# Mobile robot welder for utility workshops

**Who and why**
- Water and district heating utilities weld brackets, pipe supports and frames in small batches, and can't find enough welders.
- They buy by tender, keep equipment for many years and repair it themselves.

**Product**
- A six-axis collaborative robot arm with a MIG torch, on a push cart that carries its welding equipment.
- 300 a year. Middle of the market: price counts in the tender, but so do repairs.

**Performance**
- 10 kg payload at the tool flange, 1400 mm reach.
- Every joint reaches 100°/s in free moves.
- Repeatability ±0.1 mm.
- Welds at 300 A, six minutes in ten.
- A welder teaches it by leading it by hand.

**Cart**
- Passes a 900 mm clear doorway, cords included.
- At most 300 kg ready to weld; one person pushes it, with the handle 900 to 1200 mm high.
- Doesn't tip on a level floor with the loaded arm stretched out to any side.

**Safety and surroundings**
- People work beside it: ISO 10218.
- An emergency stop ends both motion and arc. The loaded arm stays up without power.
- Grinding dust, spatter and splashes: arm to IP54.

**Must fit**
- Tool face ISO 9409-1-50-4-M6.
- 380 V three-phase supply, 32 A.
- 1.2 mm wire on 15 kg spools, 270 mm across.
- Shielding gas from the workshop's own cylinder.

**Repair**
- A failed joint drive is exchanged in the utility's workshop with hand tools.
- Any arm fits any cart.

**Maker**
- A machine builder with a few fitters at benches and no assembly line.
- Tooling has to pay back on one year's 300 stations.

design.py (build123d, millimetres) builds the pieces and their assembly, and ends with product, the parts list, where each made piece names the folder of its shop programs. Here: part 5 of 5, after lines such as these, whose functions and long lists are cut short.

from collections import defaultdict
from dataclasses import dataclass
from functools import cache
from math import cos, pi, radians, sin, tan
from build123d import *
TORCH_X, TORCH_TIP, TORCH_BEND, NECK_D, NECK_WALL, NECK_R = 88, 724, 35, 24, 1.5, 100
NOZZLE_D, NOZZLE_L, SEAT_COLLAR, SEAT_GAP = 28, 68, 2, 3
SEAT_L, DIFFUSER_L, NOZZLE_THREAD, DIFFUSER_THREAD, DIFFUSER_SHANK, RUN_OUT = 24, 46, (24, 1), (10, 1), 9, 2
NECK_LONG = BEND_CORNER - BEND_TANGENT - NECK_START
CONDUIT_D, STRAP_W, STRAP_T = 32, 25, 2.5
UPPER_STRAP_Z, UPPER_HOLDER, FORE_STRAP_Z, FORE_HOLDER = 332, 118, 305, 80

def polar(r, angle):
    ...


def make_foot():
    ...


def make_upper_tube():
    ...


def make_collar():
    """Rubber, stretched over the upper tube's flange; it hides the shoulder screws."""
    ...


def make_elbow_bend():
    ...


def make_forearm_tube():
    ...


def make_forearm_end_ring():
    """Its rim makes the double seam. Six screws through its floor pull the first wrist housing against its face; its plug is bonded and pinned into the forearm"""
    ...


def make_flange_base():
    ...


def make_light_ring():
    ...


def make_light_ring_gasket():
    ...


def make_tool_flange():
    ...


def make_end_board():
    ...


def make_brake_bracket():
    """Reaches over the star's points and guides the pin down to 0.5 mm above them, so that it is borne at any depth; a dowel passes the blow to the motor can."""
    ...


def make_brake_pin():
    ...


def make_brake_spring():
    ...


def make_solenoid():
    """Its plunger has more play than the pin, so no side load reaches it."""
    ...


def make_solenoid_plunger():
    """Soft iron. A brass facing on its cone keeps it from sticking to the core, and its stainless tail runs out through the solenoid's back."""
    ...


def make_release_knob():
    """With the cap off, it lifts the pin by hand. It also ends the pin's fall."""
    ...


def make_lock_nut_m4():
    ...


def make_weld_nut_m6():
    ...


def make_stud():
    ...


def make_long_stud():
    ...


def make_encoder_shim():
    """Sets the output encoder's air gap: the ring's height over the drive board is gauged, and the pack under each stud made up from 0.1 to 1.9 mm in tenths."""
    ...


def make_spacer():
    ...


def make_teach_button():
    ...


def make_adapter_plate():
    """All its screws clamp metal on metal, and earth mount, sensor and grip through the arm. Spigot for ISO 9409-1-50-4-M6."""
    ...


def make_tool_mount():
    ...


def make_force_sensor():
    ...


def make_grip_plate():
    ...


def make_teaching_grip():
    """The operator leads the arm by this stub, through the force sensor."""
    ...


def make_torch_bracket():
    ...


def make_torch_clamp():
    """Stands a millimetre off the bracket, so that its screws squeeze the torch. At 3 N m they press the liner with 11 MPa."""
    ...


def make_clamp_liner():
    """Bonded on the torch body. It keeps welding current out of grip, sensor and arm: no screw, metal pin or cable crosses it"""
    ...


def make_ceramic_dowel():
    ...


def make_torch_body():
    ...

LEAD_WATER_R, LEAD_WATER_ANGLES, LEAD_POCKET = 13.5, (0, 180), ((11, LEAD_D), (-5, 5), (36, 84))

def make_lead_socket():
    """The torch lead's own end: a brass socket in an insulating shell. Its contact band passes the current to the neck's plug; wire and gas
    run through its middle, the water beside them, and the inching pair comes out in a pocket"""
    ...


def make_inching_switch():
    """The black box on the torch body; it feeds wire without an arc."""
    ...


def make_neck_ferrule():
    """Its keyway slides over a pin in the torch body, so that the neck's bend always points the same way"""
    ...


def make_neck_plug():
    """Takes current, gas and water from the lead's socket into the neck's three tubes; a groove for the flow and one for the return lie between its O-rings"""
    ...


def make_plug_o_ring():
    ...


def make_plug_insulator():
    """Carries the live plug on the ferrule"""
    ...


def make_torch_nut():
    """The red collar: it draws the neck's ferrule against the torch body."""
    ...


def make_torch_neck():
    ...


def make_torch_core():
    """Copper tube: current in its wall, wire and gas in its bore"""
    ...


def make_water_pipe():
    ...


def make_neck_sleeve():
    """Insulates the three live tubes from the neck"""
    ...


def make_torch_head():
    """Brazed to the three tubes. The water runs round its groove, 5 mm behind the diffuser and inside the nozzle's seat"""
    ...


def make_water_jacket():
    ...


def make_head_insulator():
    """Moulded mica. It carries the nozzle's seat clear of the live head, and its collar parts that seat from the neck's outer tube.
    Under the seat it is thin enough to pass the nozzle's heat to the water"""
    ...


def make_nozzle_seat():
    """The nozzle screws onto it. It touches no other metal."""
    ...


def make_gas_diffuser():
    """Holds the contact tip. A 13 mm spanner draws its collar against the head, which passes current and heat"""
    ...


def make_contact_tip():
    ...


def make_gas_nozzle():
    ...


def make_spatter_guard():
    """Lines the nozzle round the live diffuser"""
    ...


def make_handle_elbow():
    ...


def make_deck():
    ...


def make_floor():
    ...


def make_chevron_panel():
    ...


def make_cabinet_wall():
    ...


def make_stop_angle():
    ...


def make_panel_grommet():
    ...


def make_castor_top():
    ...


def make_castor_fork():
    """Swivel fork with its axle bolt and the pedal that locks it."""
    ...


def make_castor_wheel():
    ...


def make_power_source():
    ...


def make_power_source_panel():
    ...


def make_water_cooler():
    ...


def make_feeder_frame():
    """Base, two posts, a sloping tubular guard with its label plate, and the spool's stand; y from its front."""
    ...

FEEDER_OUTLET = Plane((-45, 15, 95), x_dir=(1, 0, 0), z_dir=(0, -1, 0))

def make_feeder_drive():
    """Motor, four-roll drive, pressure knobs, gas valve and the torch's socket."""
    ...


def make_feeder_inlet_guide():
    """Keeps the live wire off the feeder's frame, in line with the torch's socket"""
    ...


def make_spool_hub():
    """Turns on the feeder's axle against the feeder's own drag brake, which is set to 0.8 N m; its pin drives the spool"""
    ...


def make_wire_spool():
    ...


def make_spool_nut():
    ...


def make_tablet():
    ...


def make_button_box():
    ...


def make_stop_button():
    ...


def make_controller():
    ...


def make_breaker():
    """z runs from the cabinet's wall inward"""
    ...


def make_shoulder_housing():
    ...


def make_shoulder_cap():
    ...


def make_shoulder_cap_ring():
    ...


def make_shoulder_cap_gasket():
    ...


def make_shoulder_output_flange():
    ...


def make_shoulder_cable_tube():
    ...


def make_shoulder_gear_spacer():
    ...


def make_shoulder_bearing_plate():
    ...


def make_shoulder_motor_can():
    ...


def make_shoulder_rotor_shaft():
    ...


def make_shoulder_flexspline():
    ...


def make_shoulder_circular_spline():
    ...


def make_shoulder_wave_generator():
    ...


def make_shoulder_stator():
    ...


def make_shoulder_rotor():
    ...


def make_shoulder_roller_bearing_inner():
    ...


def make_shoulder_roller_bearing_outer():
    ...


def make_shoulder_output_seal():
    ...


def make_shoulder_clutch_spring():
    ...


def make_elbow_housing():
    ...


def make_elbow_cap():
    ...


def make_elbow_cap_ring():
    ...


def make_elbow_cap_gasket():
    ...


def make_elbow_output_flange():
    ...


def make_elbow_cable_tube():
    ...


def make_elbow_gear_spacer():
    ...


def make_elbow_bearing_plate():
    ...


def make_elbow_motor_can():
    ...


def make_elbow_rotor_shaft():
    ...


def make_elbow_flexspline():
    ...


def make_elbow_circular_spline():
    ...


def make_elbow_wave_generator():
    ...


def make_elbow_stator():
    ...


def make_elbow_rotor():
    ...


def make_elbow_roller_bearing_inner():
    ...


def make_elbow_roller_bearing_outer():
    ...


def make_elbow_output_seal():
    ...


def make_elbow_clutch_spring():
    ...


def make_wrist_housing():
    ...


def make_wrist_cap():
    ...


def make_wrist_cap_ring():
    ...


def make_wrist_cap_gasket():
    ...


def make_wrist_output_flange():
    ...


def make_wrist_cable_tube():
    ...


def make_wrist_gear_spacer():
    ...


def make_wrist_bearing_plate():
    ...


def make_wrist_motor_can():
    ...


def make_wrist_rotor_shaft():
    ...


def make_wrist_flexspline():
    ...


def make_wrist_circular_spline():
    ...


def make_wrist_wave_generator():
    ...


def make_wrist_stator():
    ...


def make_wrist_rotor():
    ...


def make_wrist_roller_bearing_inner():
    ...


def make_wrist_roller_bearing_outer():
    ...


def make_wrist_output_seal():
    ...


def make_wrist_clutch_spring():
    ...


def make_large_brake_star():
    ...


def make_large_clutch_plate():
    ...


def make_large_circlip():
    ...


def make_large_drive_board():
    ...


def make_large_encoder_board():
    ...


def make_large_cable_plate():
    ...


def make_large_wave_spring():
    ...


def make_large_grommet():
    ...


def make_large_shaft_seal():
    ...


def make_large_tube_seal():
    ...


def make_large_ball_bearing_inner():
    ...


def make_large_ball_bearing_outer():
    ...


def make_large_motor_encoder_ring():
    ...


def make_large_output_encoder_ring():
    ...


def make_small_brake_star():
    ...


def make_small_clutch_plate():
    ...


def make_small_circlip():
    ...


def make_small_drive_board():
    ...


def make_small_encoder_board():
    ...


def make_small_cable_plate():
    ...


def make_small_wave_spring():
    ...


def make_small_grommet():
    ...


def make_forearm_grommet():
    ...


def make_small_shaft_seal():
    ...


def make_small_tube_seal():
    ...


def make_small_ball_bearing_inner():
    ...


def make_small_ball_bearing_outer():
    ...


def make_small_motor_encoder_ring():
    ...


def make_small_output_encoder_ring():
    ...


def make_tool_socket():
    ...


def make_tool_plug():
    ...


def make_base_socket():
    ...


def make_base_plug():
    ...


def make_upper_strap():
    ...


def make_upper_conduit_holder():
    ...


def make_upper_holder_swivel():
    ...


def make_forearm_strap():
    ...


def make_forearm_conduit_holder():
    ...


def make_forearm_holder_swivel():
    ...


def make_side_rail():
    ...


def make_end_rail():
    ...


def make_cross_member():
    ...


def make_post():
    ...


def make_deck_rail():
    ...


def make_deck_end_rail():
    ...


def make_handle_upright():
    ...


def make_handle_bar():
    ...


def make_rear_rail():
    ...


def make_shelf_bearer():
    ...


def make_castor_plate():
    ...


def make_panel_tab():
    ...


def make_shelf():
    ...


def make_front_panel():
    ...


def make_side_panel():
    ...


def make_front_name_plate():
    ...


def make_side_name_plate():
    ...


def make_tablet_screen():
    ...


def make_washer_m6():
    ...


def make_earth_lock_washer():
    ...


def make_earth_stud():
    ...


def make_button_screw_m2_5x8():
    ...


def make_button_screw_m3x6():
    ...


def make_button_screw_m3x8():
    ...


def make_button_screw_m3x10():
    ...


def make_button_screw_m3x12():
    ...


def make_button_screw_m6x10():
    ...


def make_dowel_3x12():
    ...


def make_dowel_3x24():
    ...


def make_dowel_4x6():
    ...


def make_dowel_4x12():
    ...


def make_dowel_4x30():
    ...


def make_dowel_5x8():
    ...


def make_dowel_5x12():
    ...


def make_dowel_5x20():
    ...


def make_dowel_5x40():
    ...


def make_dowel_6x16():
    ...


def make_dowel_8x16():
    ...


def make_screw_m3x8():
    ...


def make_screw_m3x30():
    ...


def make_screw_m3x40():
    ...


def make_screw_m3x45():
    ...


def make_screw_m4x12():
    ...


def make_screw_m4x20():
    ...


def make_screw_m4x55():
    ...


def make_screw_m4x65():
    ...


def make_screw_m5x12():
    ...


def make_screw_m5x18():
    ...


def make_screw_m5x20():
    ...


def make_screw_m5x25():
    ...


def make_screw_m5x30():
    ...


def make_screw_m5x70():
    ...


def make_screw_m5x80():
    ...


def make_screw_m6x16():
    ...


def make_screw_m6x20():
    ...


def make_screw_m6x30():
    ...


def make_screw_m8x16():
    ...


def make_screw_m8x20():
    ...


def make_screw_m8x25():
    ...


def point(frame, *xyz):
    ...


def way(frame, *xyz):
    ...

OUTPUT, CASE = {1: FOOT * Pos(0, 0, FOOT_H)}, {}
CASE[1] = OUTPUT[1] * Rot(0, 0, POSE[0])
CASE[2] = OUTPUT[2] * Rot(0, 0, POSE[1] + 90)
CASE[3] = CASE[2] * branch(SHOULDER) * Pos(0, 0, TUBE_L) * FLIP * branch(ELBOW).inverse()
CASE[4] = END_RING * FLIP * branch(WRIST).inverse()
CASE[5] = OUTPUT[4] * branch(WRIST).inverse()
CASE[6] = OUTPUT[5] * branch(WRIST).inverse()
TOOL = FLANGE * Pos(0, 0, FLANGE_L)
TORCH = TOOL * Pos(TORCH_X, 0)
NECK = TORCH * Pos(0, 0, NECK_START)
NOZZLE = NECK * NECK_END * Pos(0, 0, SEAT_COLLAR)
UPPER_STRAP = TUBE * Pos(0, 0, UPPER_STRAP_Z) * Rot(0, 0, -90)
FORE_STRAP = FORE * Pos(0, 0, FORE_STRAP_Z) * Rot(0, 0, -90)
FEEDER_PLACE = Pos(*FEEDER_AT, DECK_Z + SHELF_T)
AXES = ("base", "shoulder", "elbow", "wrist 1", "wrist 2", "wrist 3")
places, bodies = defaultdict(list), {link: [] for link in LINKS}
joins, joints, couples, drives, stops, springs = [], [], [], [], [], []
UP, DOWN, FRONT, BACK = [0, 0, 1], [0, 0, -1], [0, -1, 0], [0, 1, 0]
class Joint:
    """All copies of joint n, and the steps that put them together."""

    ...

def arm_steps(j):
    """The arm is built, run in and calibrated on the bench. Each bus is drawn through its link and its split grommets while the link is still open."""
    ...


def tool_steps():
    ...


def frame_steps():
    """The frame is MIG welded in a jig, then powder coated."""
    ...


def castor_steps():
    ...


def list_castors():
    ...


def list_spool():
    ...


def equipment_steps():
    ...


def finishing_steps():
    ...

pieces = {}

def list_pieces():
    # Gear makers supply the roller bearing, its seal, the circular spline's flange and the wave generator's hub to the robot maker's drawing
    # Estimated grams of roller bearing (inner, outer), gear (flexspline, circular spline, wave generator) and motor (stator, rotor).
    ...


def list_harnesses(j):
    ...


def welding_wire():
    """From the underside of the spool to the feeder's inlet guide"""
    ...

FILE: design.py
CONDUIT_ROUTE = (("upper arm", UPPER_STRAP, (((170, -125, -275), (0.25, 0.7, 0.7)), ((UPPER_HOLDER, 0, 0), UP), ((103, -28, 87), (-0.3, -0.58, 0.76)))),
                 ("forearm", FORE_STRAP, (((-128, -87, -545), (0.6, 0, -0.8)), ((5, -46, -607), (0.9, 0.43, 0.12)), ((110, 44, -468), (0, 0.26, 0.97)),
                                          ((FORE_HOLDER, 0, 0), UP), ((60, 58, 178), (-0.16, 0.5, 0.85)))),
                 ("second wrist", CASE[6], (((-227, 395, 25), (-1, 0.05, -0.06)), ((-432, 318, 74), (-0.6, -0.66, 0.43)), ((-470, 145, 163), (0.28, -0.9, 0.34)),
                                            ((-373, 21, 189), (0.84, -0.54, -0.05)))),
                 ("flange", TORCH, (((0, 0, 0), UP),)))


def torch_conduit():
    """The bought torch lead, from the feeder along the arm into the torch. It holds the wire's Bowden liner, weld current, gas, the inching pair and the water's
    flow and return, and ends in its socket. While it is strapped on, the program keeps the joints within its slack."""
    outlet = FEEDER_PLACE * FEEDER_OUTLET.location
    return {"d": CONDUIT_D, "finish": "#1e1f20 rubber", "through": [
        ["cart", point(outlet, 0, 0, 0), FRONT],
        *([body, point(frame, *at), way(frame, *heading)] for body, frame, route in CONDUIT_ROUTE for at, heading in route)]}


def wire_liner():
    """The lead's steel liner goes on through the neck to the contact tip"""
    bend = [NECK * Pos(-NECK_R, 0, NECK_LONG) * Rot(0, -TORCH_BEND * share, 0) * Pos(NECK_R, 0) for share in (0, 0.5, 1)]
    return {"d": 3.5, "finish": "steel", "through": [["flange", point(at, 0, 0, 0), way(at, 0, 0, 1)] for at in (TORCH, *bend, NOZZLE * Pos(0, 0, DIFFUSER_L - 7))]}


def weld_show():
    approach, leave = (21, 45, -4, -18, -12, -44), (-20.9, 21, 29.2, -36.5, 6.4, 124.4)
    seam = ((16.6, 50.8, 3.6, -32.8, -11.9, -48.1), (12, 54.8, -4.7, -25.2, -9.1, -22.6), (5.9, 56.7, -8.5, -21.5, -5.4, 1.1),
            (-0.9, 55.8, -6.9, -22, -1.4, 24), (-7.4, 52.3, -0.3, -26.6, 2.4, 47.2), (-12.9, 47, 9.8, -34.3, 5.4, 71.7), (-15.7, 40.9, 21.2, -44.1, 6.9, 99.2),
            (-13.9, 35.6, 31.3, -54.3, 6, 131.4))

    def move(angles, seconds, **more):
        return {"move": dict(zip(AXES, angles)), "seconds": seconds, **more}

    return [move(approach, 1.1), move(seam[0], 0.4), *(move(angles, 0.45, steady=True) for angles in seam[1:]), move(leave, 0.4), move((0,) * 6, 1.2)]


if __name__ == "__main__":
    joint = {n: Joint(n) for n in range(1, 7)}
    order = frame_steps() + castor_steps() + equipment_steps() + arm_steps(joint) + tool_steps() + finishing_steps()
    for each in joint.values():
        each.list_axis()
    for each in joint.values():
        each.list_rotor_and_brake()
    list_castors()
    list_spool()
    list_pieces()

    def copies(name, piece):
        return [place * piece for place in places[name]]

    assembly = Compound(children=[
        *copies("Foot", make_foot()),  # Foot
        *copies("Upper tube", make_upper_tube()),  # Upper tube
        *copies("Collar", make_collar()),  # Collar
        *copies("Elbow bend", make_elbow_bend()),  # Elbow bend
        *copies("Forearm tube", make_forearm_tube()),  # Forearm tube
        *copies("Forearm end ring", make_forearm_end_ring()),  # Forearm end ring
        *copies("Flange base", make_flange_base()),  # Flange base
        *copies("Light ring", make_light_ring()),  # Light ring
        *copies("Light ring gasket", make_light_ring_gasket()),  # Light ring gasket
        *copies("Tool flange", make_tool_flange()),  # Tool flange
        *copies("End board", make_end_board()),  # End board
        *copies("Teach button", make_teach_button()),  # Teach button
        *copies("Shoulder housing", make_shoulder_housing()),  # Shoulder housing
        *copies("Shoulder cap", make_shoulder_cap()),  # Shoulder cap
        *copies("Shoulder cap ring", make_shoulder_cap_ring()),  # Shoulder cap ring
        *copies("Shoulder cap gasket", make_shoulder_cap_gasket()),  # Shoulder cap gasket
        *copies("Shoulder output flange", make_shoulder_output_flange()),  # Shoulder output flange
        *copies("Shoulder cable tube", make_shoulder_cable_tube()),  # Shoulder cable tube
        *copies("Shoulder gear spacer", make_shoulder_gear_spacer()),  # Shoulder gear spacer
        *copies("Shoulder bearing plate", make_shoulder_bearing_plate()),  # Shoulder bearing plate
        *copies("Shoulder motor can", make_shoulder_motor_can()),  # Shoulder motor can
        *copies("Shoulder rotor shaft", make_shoulder_rotor_shaft()),  # Shoulder rotor shaft
        *copies("Shoulder flexspline", make_shoulder_flexspline()),  # Shoulder flexspline
        *copies("Shoulder circular spline", make_shoulder_circular_spline()),  # Shoulder circular spline
        *copies("Shoulder wave generator", make_shoulder_wave_generator()),  # Shoulder wave generator
        *copies("Shoulder stator", make_shoulder_stator()),  # Shoulder stator
        *copies("Shoulder rotor", make_shoulder_rotor()),  # Shoulder rotor
        *copies("Shoulder roller bearing inner", make_shoulder_roller_bearing_inner()),  # Shoulder roller bearing inner
        *copies("Shoulder roller bearing outer", make_shoulder_roller_bearing_outer()),  # Shoulder roller bearing outer
        *copies("Shoulder output seal", make_shoulder_output_seal()),  # Shoulder output seal
        *copies("Shoulder clutch spring", make_shoulder_clutch_spring()),  # Shoulder clutch spring
        *copies("Elbow housing", make_elbow_housing()),  # Elbow housing
        *copies("Elbow cap", make_elbow_cap()),  # Elbow cap
        *copies("Elbow cap ring", make_elbow_cap_ring()),  # Elbow cap ring
        *copies("Elbow cap gasket", make_elbow_cap_gasket()),  # Elbow cap gasket
        *copies("Elbow output flange", make_elbow_output_flange()),  # Elbow output flange
        *copies("Elbow cable tube", make_elbow_cable_tube()),  # Elbow cable tube
        *copies("Elbow gear spacer", make_elbow_gear_spacer()),  # Elbow gear spacer
        *copies("Elbow bearing plate", make_elbow_bearing_plate()),  # Elbow bearing plate
        *copies("Elbow motor can", make_elbow_motor_can()),  # Elbow motor can
        *copies("Elbow rotor shaft", make_elbow_rotor_shaft()),  # Elbow rotor shaft
        *copies("Elbow flexspline", make_elbow_flexspline()),  # Elbow flexspline
        *copies("Elbow circular spline", make_elbow_circular_spline()),  # Elbow circular spline
        *copies("Elbow wave generator", make_elbow_wave_generator()),  # Elbow wave generator
        *copies("Elbow stator", make_elbow_stator()),  # Elbow stator
        *copies("Elbow rotor", make_elbow_rotor()),  # Elbow rotor
        *copies("Elbow roller bearing inner", make_elbow_roller_bearing_inner()),  # Elbow roller bearing inner
        *copies("Elbow roller bearing outer", make_elbow_roller_bearing_outer()),  # Elbow roller bearing outer
        *copies("Elbow output seal", make_elbow_output_seal()),  # Elbow output seal
        *copies("Elbow clutch spring", make_elbow_clutch_spring()),  # Elbow clutch spring
        *copies("Wrist housing", make_wrist_housing()),  # Wrist housing
        *copies("Wrist cap", make_wrist_cap()),  # Wrist cap
        *copies("Wrist cap ring", make_wrist_cap_ring()),  # Wrist cap ring
        *copies("Wrist cap gasket", make_wrist_cap_gasket()),  # Wrist cap gasket
        *copies("Wrist output flange", make_wrist_output_flange()),  # Wrist output flange
        *copies("Wrist cable tube", make_wrist_cable_tube()),  # Wrist cable tube
        *copies("Wrist gear spacer", make_wrist_gear_spacer()),  # Wrist gear spacer
        *copies("Wrist bearing plate", make_wrist_bearing_plate()),  # Wrist bearing plate
        *copies("Wrist motor can", make_wrist_motor_can()),  # Wrist motor can
        *copies("Wrist rotor shaft", make_wrist_rotor_shaft()),  # Wrist rotor shaft
        *copies("Wrist flexspline", make_wrist_flexspline()),  # Wrist flexspline
        *copies("Wrist circular spline", make_wrist_circular_spline()),  # Wrist circular spline
        *copies("Wrist wave generator", make_wrist_wave_generator()),  # Wrist wave generator
        *copies("Wrist stator", make_wrist_stator()),  # Wrist stator
        *copies("Wrist rotor", make_wrist_rotor()),  # Wrist rotor
        *copies("Wrist roller bearing inner", make_wrist_roller_bearing_inner()),  # Wrist roller bearing inner
        *copies("Wrist roller bearing outer", make_wrist_roller_bearing_outer()),  # Wrist roller bearing outer
        *copies("Wrist output seal", make_wrist_output_seal()),  # Wrist output seal
        *copies("Wrist clutch spring", make_wrist_clutch_spring()),  # Wrist clutch spring
        *copies("Large brake star", make_large_brake_star()),  # Large brake star
        *copies("Large clutch plate", make_large_clutch_plate()),  # Large clutch plate
        *copies("Large circlip", make_large_circlip()),  # Large circlip
        *copies("Large drive board", make_large_drive_board()),  # Large drive board
        *copies("Large encoder board", make_large_encoder_board()),  # Large encoder board
        *copies("Large cable plate", make_large_cable_plate()),  # Large cable plate
        *copies("Large wave spring", make_large_wave_spring()),  # Large wave spring
        *copies("Large grommet", make_large_grommet()),  # Large grommet
        *copies("Large shaft seal", make_large_shaft_seal()),  # Large shaft seal
        *copies("Large tube seal", make_large_tube_seal()),  # Large tube seal
        *copies("Large ball bearing inner", make_large_ball_bearing_inner()),  # Large ball bearing inner
        *copies("Large ball bearing outer", make_large_ball_bearing_outer()),  # Large ball bearing outer
        *copies("Large motor encoder ring", make_large_motor_encoder_ring()),  # Large motor encoder ring
        *copies("Large output encoder ring", make_large_output_encoder_ring()),  # Large output encoder ring
        *copies("Small brake star", make_small_brake_star()),  # Small brake star
        *copies("Small clutch plate", make_small_clutch_plate()),  # Small clutch plate
        *copies("Small circlip", make_small_circlip()),  # Small circlip
        *copies("Small drive board", make_small_drive_board()),  # Small drive board
        *copies("Small encoder board", make_small_encoder_board()),  # Small encoder board
        *copies("Small cable plate", make_small_cable_plate()),  # Small cable plate
        *copies("Small wave spring", make_small_wave_spring()),  # Small wave spring
        *copies("Small grommet", make_small_grommet()),  # Small grommet
        *copies("Forearm grommet", make_forearm_grommet()),  # Forearm grommet
        *copies("Small shaft seal", make_small_shaft_seal()),  # Small shaft seal
        *copies("Small tube seal", make_small_tube_seal()),  # Small tube seal
        *copies("Small ball bearing inner", make_small_ball_bearing_inner()),  # Small ball bearing inner
        *copies("Small ball bearing outer", make_small_ball_bearing_outer()),  # Small ball bearing outer
        *copies("Small motor encoder ring", make_small_motor_encoder_ring()),  # Small motor encoder ring
        *copies("Small output encoder ring", make_small_output_encoder_ring()),  # Small output encoder ring
        *copies("Brake bracket", make_brake_bracket()),  # Brake bracket
        *copies("Brake pin", make_brake_pin()),  # Brake pin
        *copies("Brake spring", make_brake_spring()),  # Brake spring
        *copies("Solenoid", make_solenoid()),  # Solenoid
        *copies("Solenoid plunger", make_solenoid_plunger()),  # Solenoid plunger
        *copies("Release knob", make_release_knob()),  # Release knob
        *copies("Stud", make_stud()),  # Stud
        *copies("Long stud", make_long_stud()),  # Long stud
        *copies("Spacer", make_spacer()),  # Spacer
        *copies("Encoder shim", make_encoder_shim()),  # Encoder shim
        *copies("Adapter plate", make_adapter_plate()),  # Adapter plate
        *copies("Tool mount", make_tool_mount()),  # Tool mount
        *copies("Force sensor", make_force_sensor()),  # Force sensor
        *copies("Grip plate", make_grip_plate()),  # Grip plate
        *copies("Teaching grip", make_teaching_grip()),  # Teaching grip
        *copies("Torch bracket", make_torch_bracket()),  # Torch bracket
        *copies("Torch clamp", make_torch_clamp()),  # Torch clamp
        *copies("Clamp liner", make_clamp_liner()),  # Clamp liner
        *copies("Ceramic dowel", make_ceramic_dowel()),  # Ceramic dowel
        *copies("Torch body", make_torch_body()),  # Torch body
        *copies("Inching switch", make_inching_switch()),  # Inching switch
        *copies("Neck ferrule", make_neck_ferrule()),  # Neck ferrule
        *copies("Torch nut", make_torch_nut()),  # Torch nut
        *copies("Torch neck", make_torch_neck()),  # Torch neck
        *copies("Torch core", make_torch_core()),  # Torch core
        *copies("Water pipe", make_water_pipe()),  # Water pipe
        *copies("Neck sleeve", make_neck_sleeve()),  # Neck sleeve
        *copies("Neck plug", make_neck_plug()),  # Neck plug
        *copies("Plug O-ring", make_plug_o_ring()),  # Plug O-ring
        *copies("Plug insulator", make_plug_insulator()),  # Plug insulator
        *copies("Lead socket", make_lead_socket()),  # Lead socket
        *copies("Torch head", make_torch_head()),  # Torch head
        *copies("Water jacket", make_water_jacket()),  # Water jacket
        *copies("Head insulator", make_head_insulator()),  # Head insulator
        *copies("Nozzle seat", make_nozzle_seat()),  # Nozzle seat
        *copies("Gas diffuser", make_gas_diffuser()),  # Gas diffuser
        *copies("Contact tip", make_contact_tip()),  # Contact tip
        *copies("Gas nozzle", make_gas_nozzle()),  # Gas nozzle
        *copies("Spatter guard", make_spatter_guard()),  # Spatter guard
        *copies("Tool socket", make_tool_socket()),  # Tool socket
        *copies("Tool plug", make_tool_plug()),  # Tool plug
        *copies("Base socket", make_base_socket()),  # Base socket
        *copies("Base plug", make_base_plug()),  # Base plug
        *copies("Upper strap", make_upper_strap()),  # Upper strap
        *copies("Upper conduit holder", make_upper_conduit_holder()),  # Upper conduit holder
        *copies("Upper holder swivel", make_upper_holder_swivel()),  # Upper holder swivel
        *copies("Forearm strap", make_forearm_strap()),  # Forearm strap
        *copies("Forearm conduit holder", make_forearm_conduit_holder()),  # Forearm conduit holder
        *copies("Forearm holder swivel", make_forearm_holder_swivel()),  # Forearm holder swivel
        *copies("Side rail", make_side_rail()),  # Side rail
        *copies("End rail", make_end_rail()),  # End rail
        *copies("Cross member", make_cross_member()),  # Cross member
        *copies("Post", make_post()),  # Post
        *copies("Deck rail", make_deck_rail()),  # Deck rail
        *copies("Deck end rail", make_deck_end_rail()),  # Deck end rail
        *copies("Handle upright", make_handle_upright()),  # Handle upright
        *copies("Handle bar", make_handle_bar()),  # Handle bar
        *copies("Rear rail", make_rear_rail()),  # Rear rail
        *copies("Shelf bearer", make_shelf_bearer()),  # Shelf bearer
        *copies("Castor plate", make_castor_plate()),  # Castor plate
        *copies("Panel tab", make_panel_tab()),  # Panel tab
        *copies("Shelf", make_shelf()),  # Shelf
        *copies("Front panel", make_front_panel()),  # Front panel
        *copies("Side panel", make_side_panel()),  # Side panel
        *copies("Front name plate", make_front_name_plate()),  # Front name plate
        *copies("Side name plate", make_side_name_plate()),  # Side name plate
        *copies("Tablet screen", make_tablet_screen()),  # Tablet screen
        *copies("Washer M6", make_washer_m6()),  # Washer M6
        *copies("Earth lock washer", make_earth_lock_washer()),  # Earth lock washer
        *copies("Earth stud", make_earth_stud()),  # Earth stud
        *copies("Lock nut M4", make_lock_nut_m4()),  # Lock nut M4
        *copies("Weld nut M6", make_weld_nut_m6()),  # Weld nut M6
        *copies("Handle elbow", make_handle_elbow()),  # Handle elbow
        *copies("Deck", make_deck()),  # Deck
        *copies("Floor", make_floor()),  # Floor
        *copies("Chevron panel", make_chevron_panel()),  # Chevron panel
        *copies("Cabinet wall", make_cabinet_wall()),  # Cabinet wall
        *copies("Stop angle", make_stop_angle()),  # Stop angle
        *copies("Panel grommet", make_panel_grommet()),  # Panel grommet
        *copies("Castor top", make_castor_top()),  # Castor top
        *copies("Castor fork", make_castor_fork()),  # Castor fork
        *copies("Castor wheel", make_castor_wheel()),  # Castor wheel
        *copies("Power source", make_power_source()),  # Power source
        *copies("Power source panel", make_power_source_panel()),  # Power source panel
        *copies("Water cooler", make_water_cooler()),  # Water cooler
        *copies("Feeder frame", make_feeder_frame()),  # Feeder frame
        *copies("Feeder drive", make_feeder_drive()),  # Feeder drive
        *copies("Feeder inlet guide", make_feeder_inlet_guide()),  # Feeder inlet guide
        *copies("Spool hub", make_spool_hub()),  # Spool hub
        *copies("Wire spool", make_wire_spool()),  # Wire spool
        *copies("Spool nut", make_spool_nut()),  # Spool nut
        *copies("Tablet", make_tablet()),  # Tablet
        *copies("Button box", make_button_box()),  # Button box
        *copies("Stop button", make_stop_button()),  # Stop button
        *copies("Controller", make_controller()),  # Controller
        *copies("Breaker", make_breaker()),  # Breaker
        *copies("Button screw M2.5x8", make_button_screw_m2_5x8()),  # Button screw M2.5x8
        *copies("Button screw M3x6", make_button_screw_m3x6()),  # Button screw M3x6
        *copies("Button screw M3x8", make_button_screw_m3x8()),  # Button screw M3x8
        *copies("Button screw M3x10", make_button_screw_m3x10()),  # Button screw M3x10

        *copies("Button screw M3x12", make_button_screw_m3x12()),  # Button screw M3x12
        *copies("Button screw M6x10", make_button_screw_m6x10()),  # Button screw M6x10
        *copies("Dowel 3x12", make_dowel_3x12()),  # Dowel 3x12
        *copies("Dowel 3x24", make_dowel_3x24()),  # Dowel 3x24
        *copies("Dowel 4x6", make_dowel_4x6()),  # Dowel 4x6
        *copies("Dowel 4x12", make_dowel_4x12()),  # Dowel 4x12
        *copies("Dowel 4x30", make_dowel_4x30()),  # Dowel 4x30
        *copies("Dowel 5x8", make_dowel_5x8()),  # Dowel 5x8
        *copies("Dowel 5x12", make_dowel_5x12()),  # Dowel 5x12
        *copies("Dowel 5x20", make_dowel_5x20()),  # Dowel 5x20
        *copies("Dowel 5x40", make_dowel_5x40()),  # Dowel 5x40
        *copies("Dowel 6x16", make_dowel_6x16()),  # Dowel 6x16
        *copies("Dowel 8x16", make_dowel_8x16()),  # Dowel 8x16
        *copies("Screw M3x8", make_screw_m3x8()),  # Screw M3x8
        *copies("Screw M3x30", make_screw_m3x30()),  # Screw M3x30
        *copies("Screw M3x40", make_screw_m3x40()),  # Screw M3x40
        *copies("Screw M3x45", make_screw_m3x45()),  # Screw M3x45
        *copies("Screw M4x12", make_screw_m4x12()),  # Screw M4x12
        *copies("Screw M4x20", make_screw_m4x20()),  # Screw M4x20
        *copies("Screw M4x55", make_screw_m4x55()),  # Screw M4x55
        *copies("Screw M4x65", make_screw_m4x65()),  # Screw M4x65
        *copies("Screw M5x12", make_screw_m5x12()),  # Screw M5x12
        *copies("Screw M5x18", make_screw_m5x18()),  # Screw M5x18
        *copies("Screw M5x20", make_screw_m5x20()),  # Screw M5x20
        *copies("Screw M5x25", make_screw_m5x25()),  # Screw M5x25
        *copies("Screw M5x30", make_screw_m5x30()),  # Screw M5x30
        *copies("Screw M5x70", make_screw_m5x70()),  # Screw M5x70
        *copies("Screw M5x80", make_screw_m5x80()),  # Screw M5x80
        *copies("Screw M6x16", make_screw_m6x16()),  # Screw M6x16
        *copies("Screw M6x20", make_screw_m6x20()),  # Screw M6x20
        *copies("Screw M6x30", make_screw_m6x30()),  # Screw M6x30
        *copies("Screw M8x16", make_screw_m8x16()),  # Screw M8x16
        *copies("Screw M8x20", make_screw_m8x20()),  # Screw M8x20
        *copies("Screw M8x25", make_screw_m8x25()),  # Screw M8x25
    ])

    product = {
        "name": "Cart-mounted welding cobot, 10 kg, 1400 mm",
        "yearly": 300,
        "pieces": pieces,
        "bodies": bodies,
        "joins": joins,
        "joints": joints,
        "couples": couples,
        "stops": stops,
        "springs": springs,
        # Rated torque is the lesser of two: the motor's through a gear of 75% (69% in the wrists), which is 385, 160 and 31 N m, and the gear's highest
        # average load, which is 586, 281 and 51 N m. At 2000 rpm without pause the gears bear 382, 178 and 31 N m. Peak is within their limit for starting and stopping.
        # Base and shoulder weaken the field for the last fifth of their speed, the elbow for the last tenth.
        "drives": drives,
        "tools": [{"on": "Tool flange-1", "at": point(TOOL, 0, 0, 0), "payload_kg": 10}],
        "rolls": {"along": FRONT, "wheels": [[f"wheel {k}", f"Castor wheel-{k}"] for k in range(1, 5)]},
        "harnesses": list_harnesses(joint),
        # Supplies
        #   380 V three-phase, 32 A: mains cord, main breaker, power source (350 A at the arc, 60% of the time: 21 A a phase, 17 A in the mean); with the controller
        #     L1 carries 30 A at most. PE goes to the frame's own stud and to each unit.
        #   220 V, 10 A: branch breaker, controller. The cooler (220 V, 1.2 A) and the feeder (24 V, 4 A) hang on the power source.
        #   48 V, 10 A (25 A for 2 s), which is the setting of the controller's electronic fuse: arm cable, 20 A base socket, then the bus from board to board,
        #     two wires a pole (14 A). A 5 A fuse on the elbow's board (F1, J6) guards the thinner wires and plugs of forearm and wrists, a 1.5 A fuse the end board,
        #     and a 1 A fuse on each drive board (F2) the brake's leads. Base and shoulder have the elbow's board, with J6 left free.
        #   5 V (0.6 A) and 3.3 V (0.2 A): made from 48 V on each board. 24 V (1 A) for the tool: made on the end board.
        # Each joint: motor on the drive board's bridge (J3, "motor"; 15, 12 or 3 A by size); brake solenoid on Q7 (J4, "brake"); motor encoder read by U6
        #   under that board; output encoder read by the encoder board (J5, "encoder").
        # Tool: force sensor on the end board's RS-485 (J2, "tool port", "force sensor"); teach buttons on J3 and J4;
        #   the inching switch goes to the feeder through the conduit.
        # The stop button's two channels ("button box") go to the controller's safety relay. Two of its contacts open the power source's stop input at once
        #   ("welder stop"), which ends arc and feed without software; so does a broken cable. The motors brake to rest, and half a second later its delayed
        #   contacts drop the 48 V bus and the pins fall in. If a pin falls while its rotor runs, the star slips in its clutch and brakes the joint.
        #   Before a pin is lifted, the motor rocks the star free of it. The fans are inside the bought units.
        "cables": [torch_conduit(), wire_liner(), welding_wire()],
        "order": order,
        "show": weld_show(),
        "spec": {"grams": 240000, "volts": 380, "watts": 15000, "mates": [["Tool flange-1", "PCD 50"]],
                 "flows": [{"of": "argon", "bar": 0.2, "in": point(TORCH, 0, 0, 3), "out": point(NOZZLE, 6, 0, NOZZLE_L - 3), "bore": 1.5},
                           {"of": "water", "bar": 3, **{mouth: point(TORCH, *polar(LEAD_WATER_R, angle), 3) for mouth, angle in zip(("in", "out"), LEAD_WATER_ANGLES)}, "bore": 1.5}]},
    }
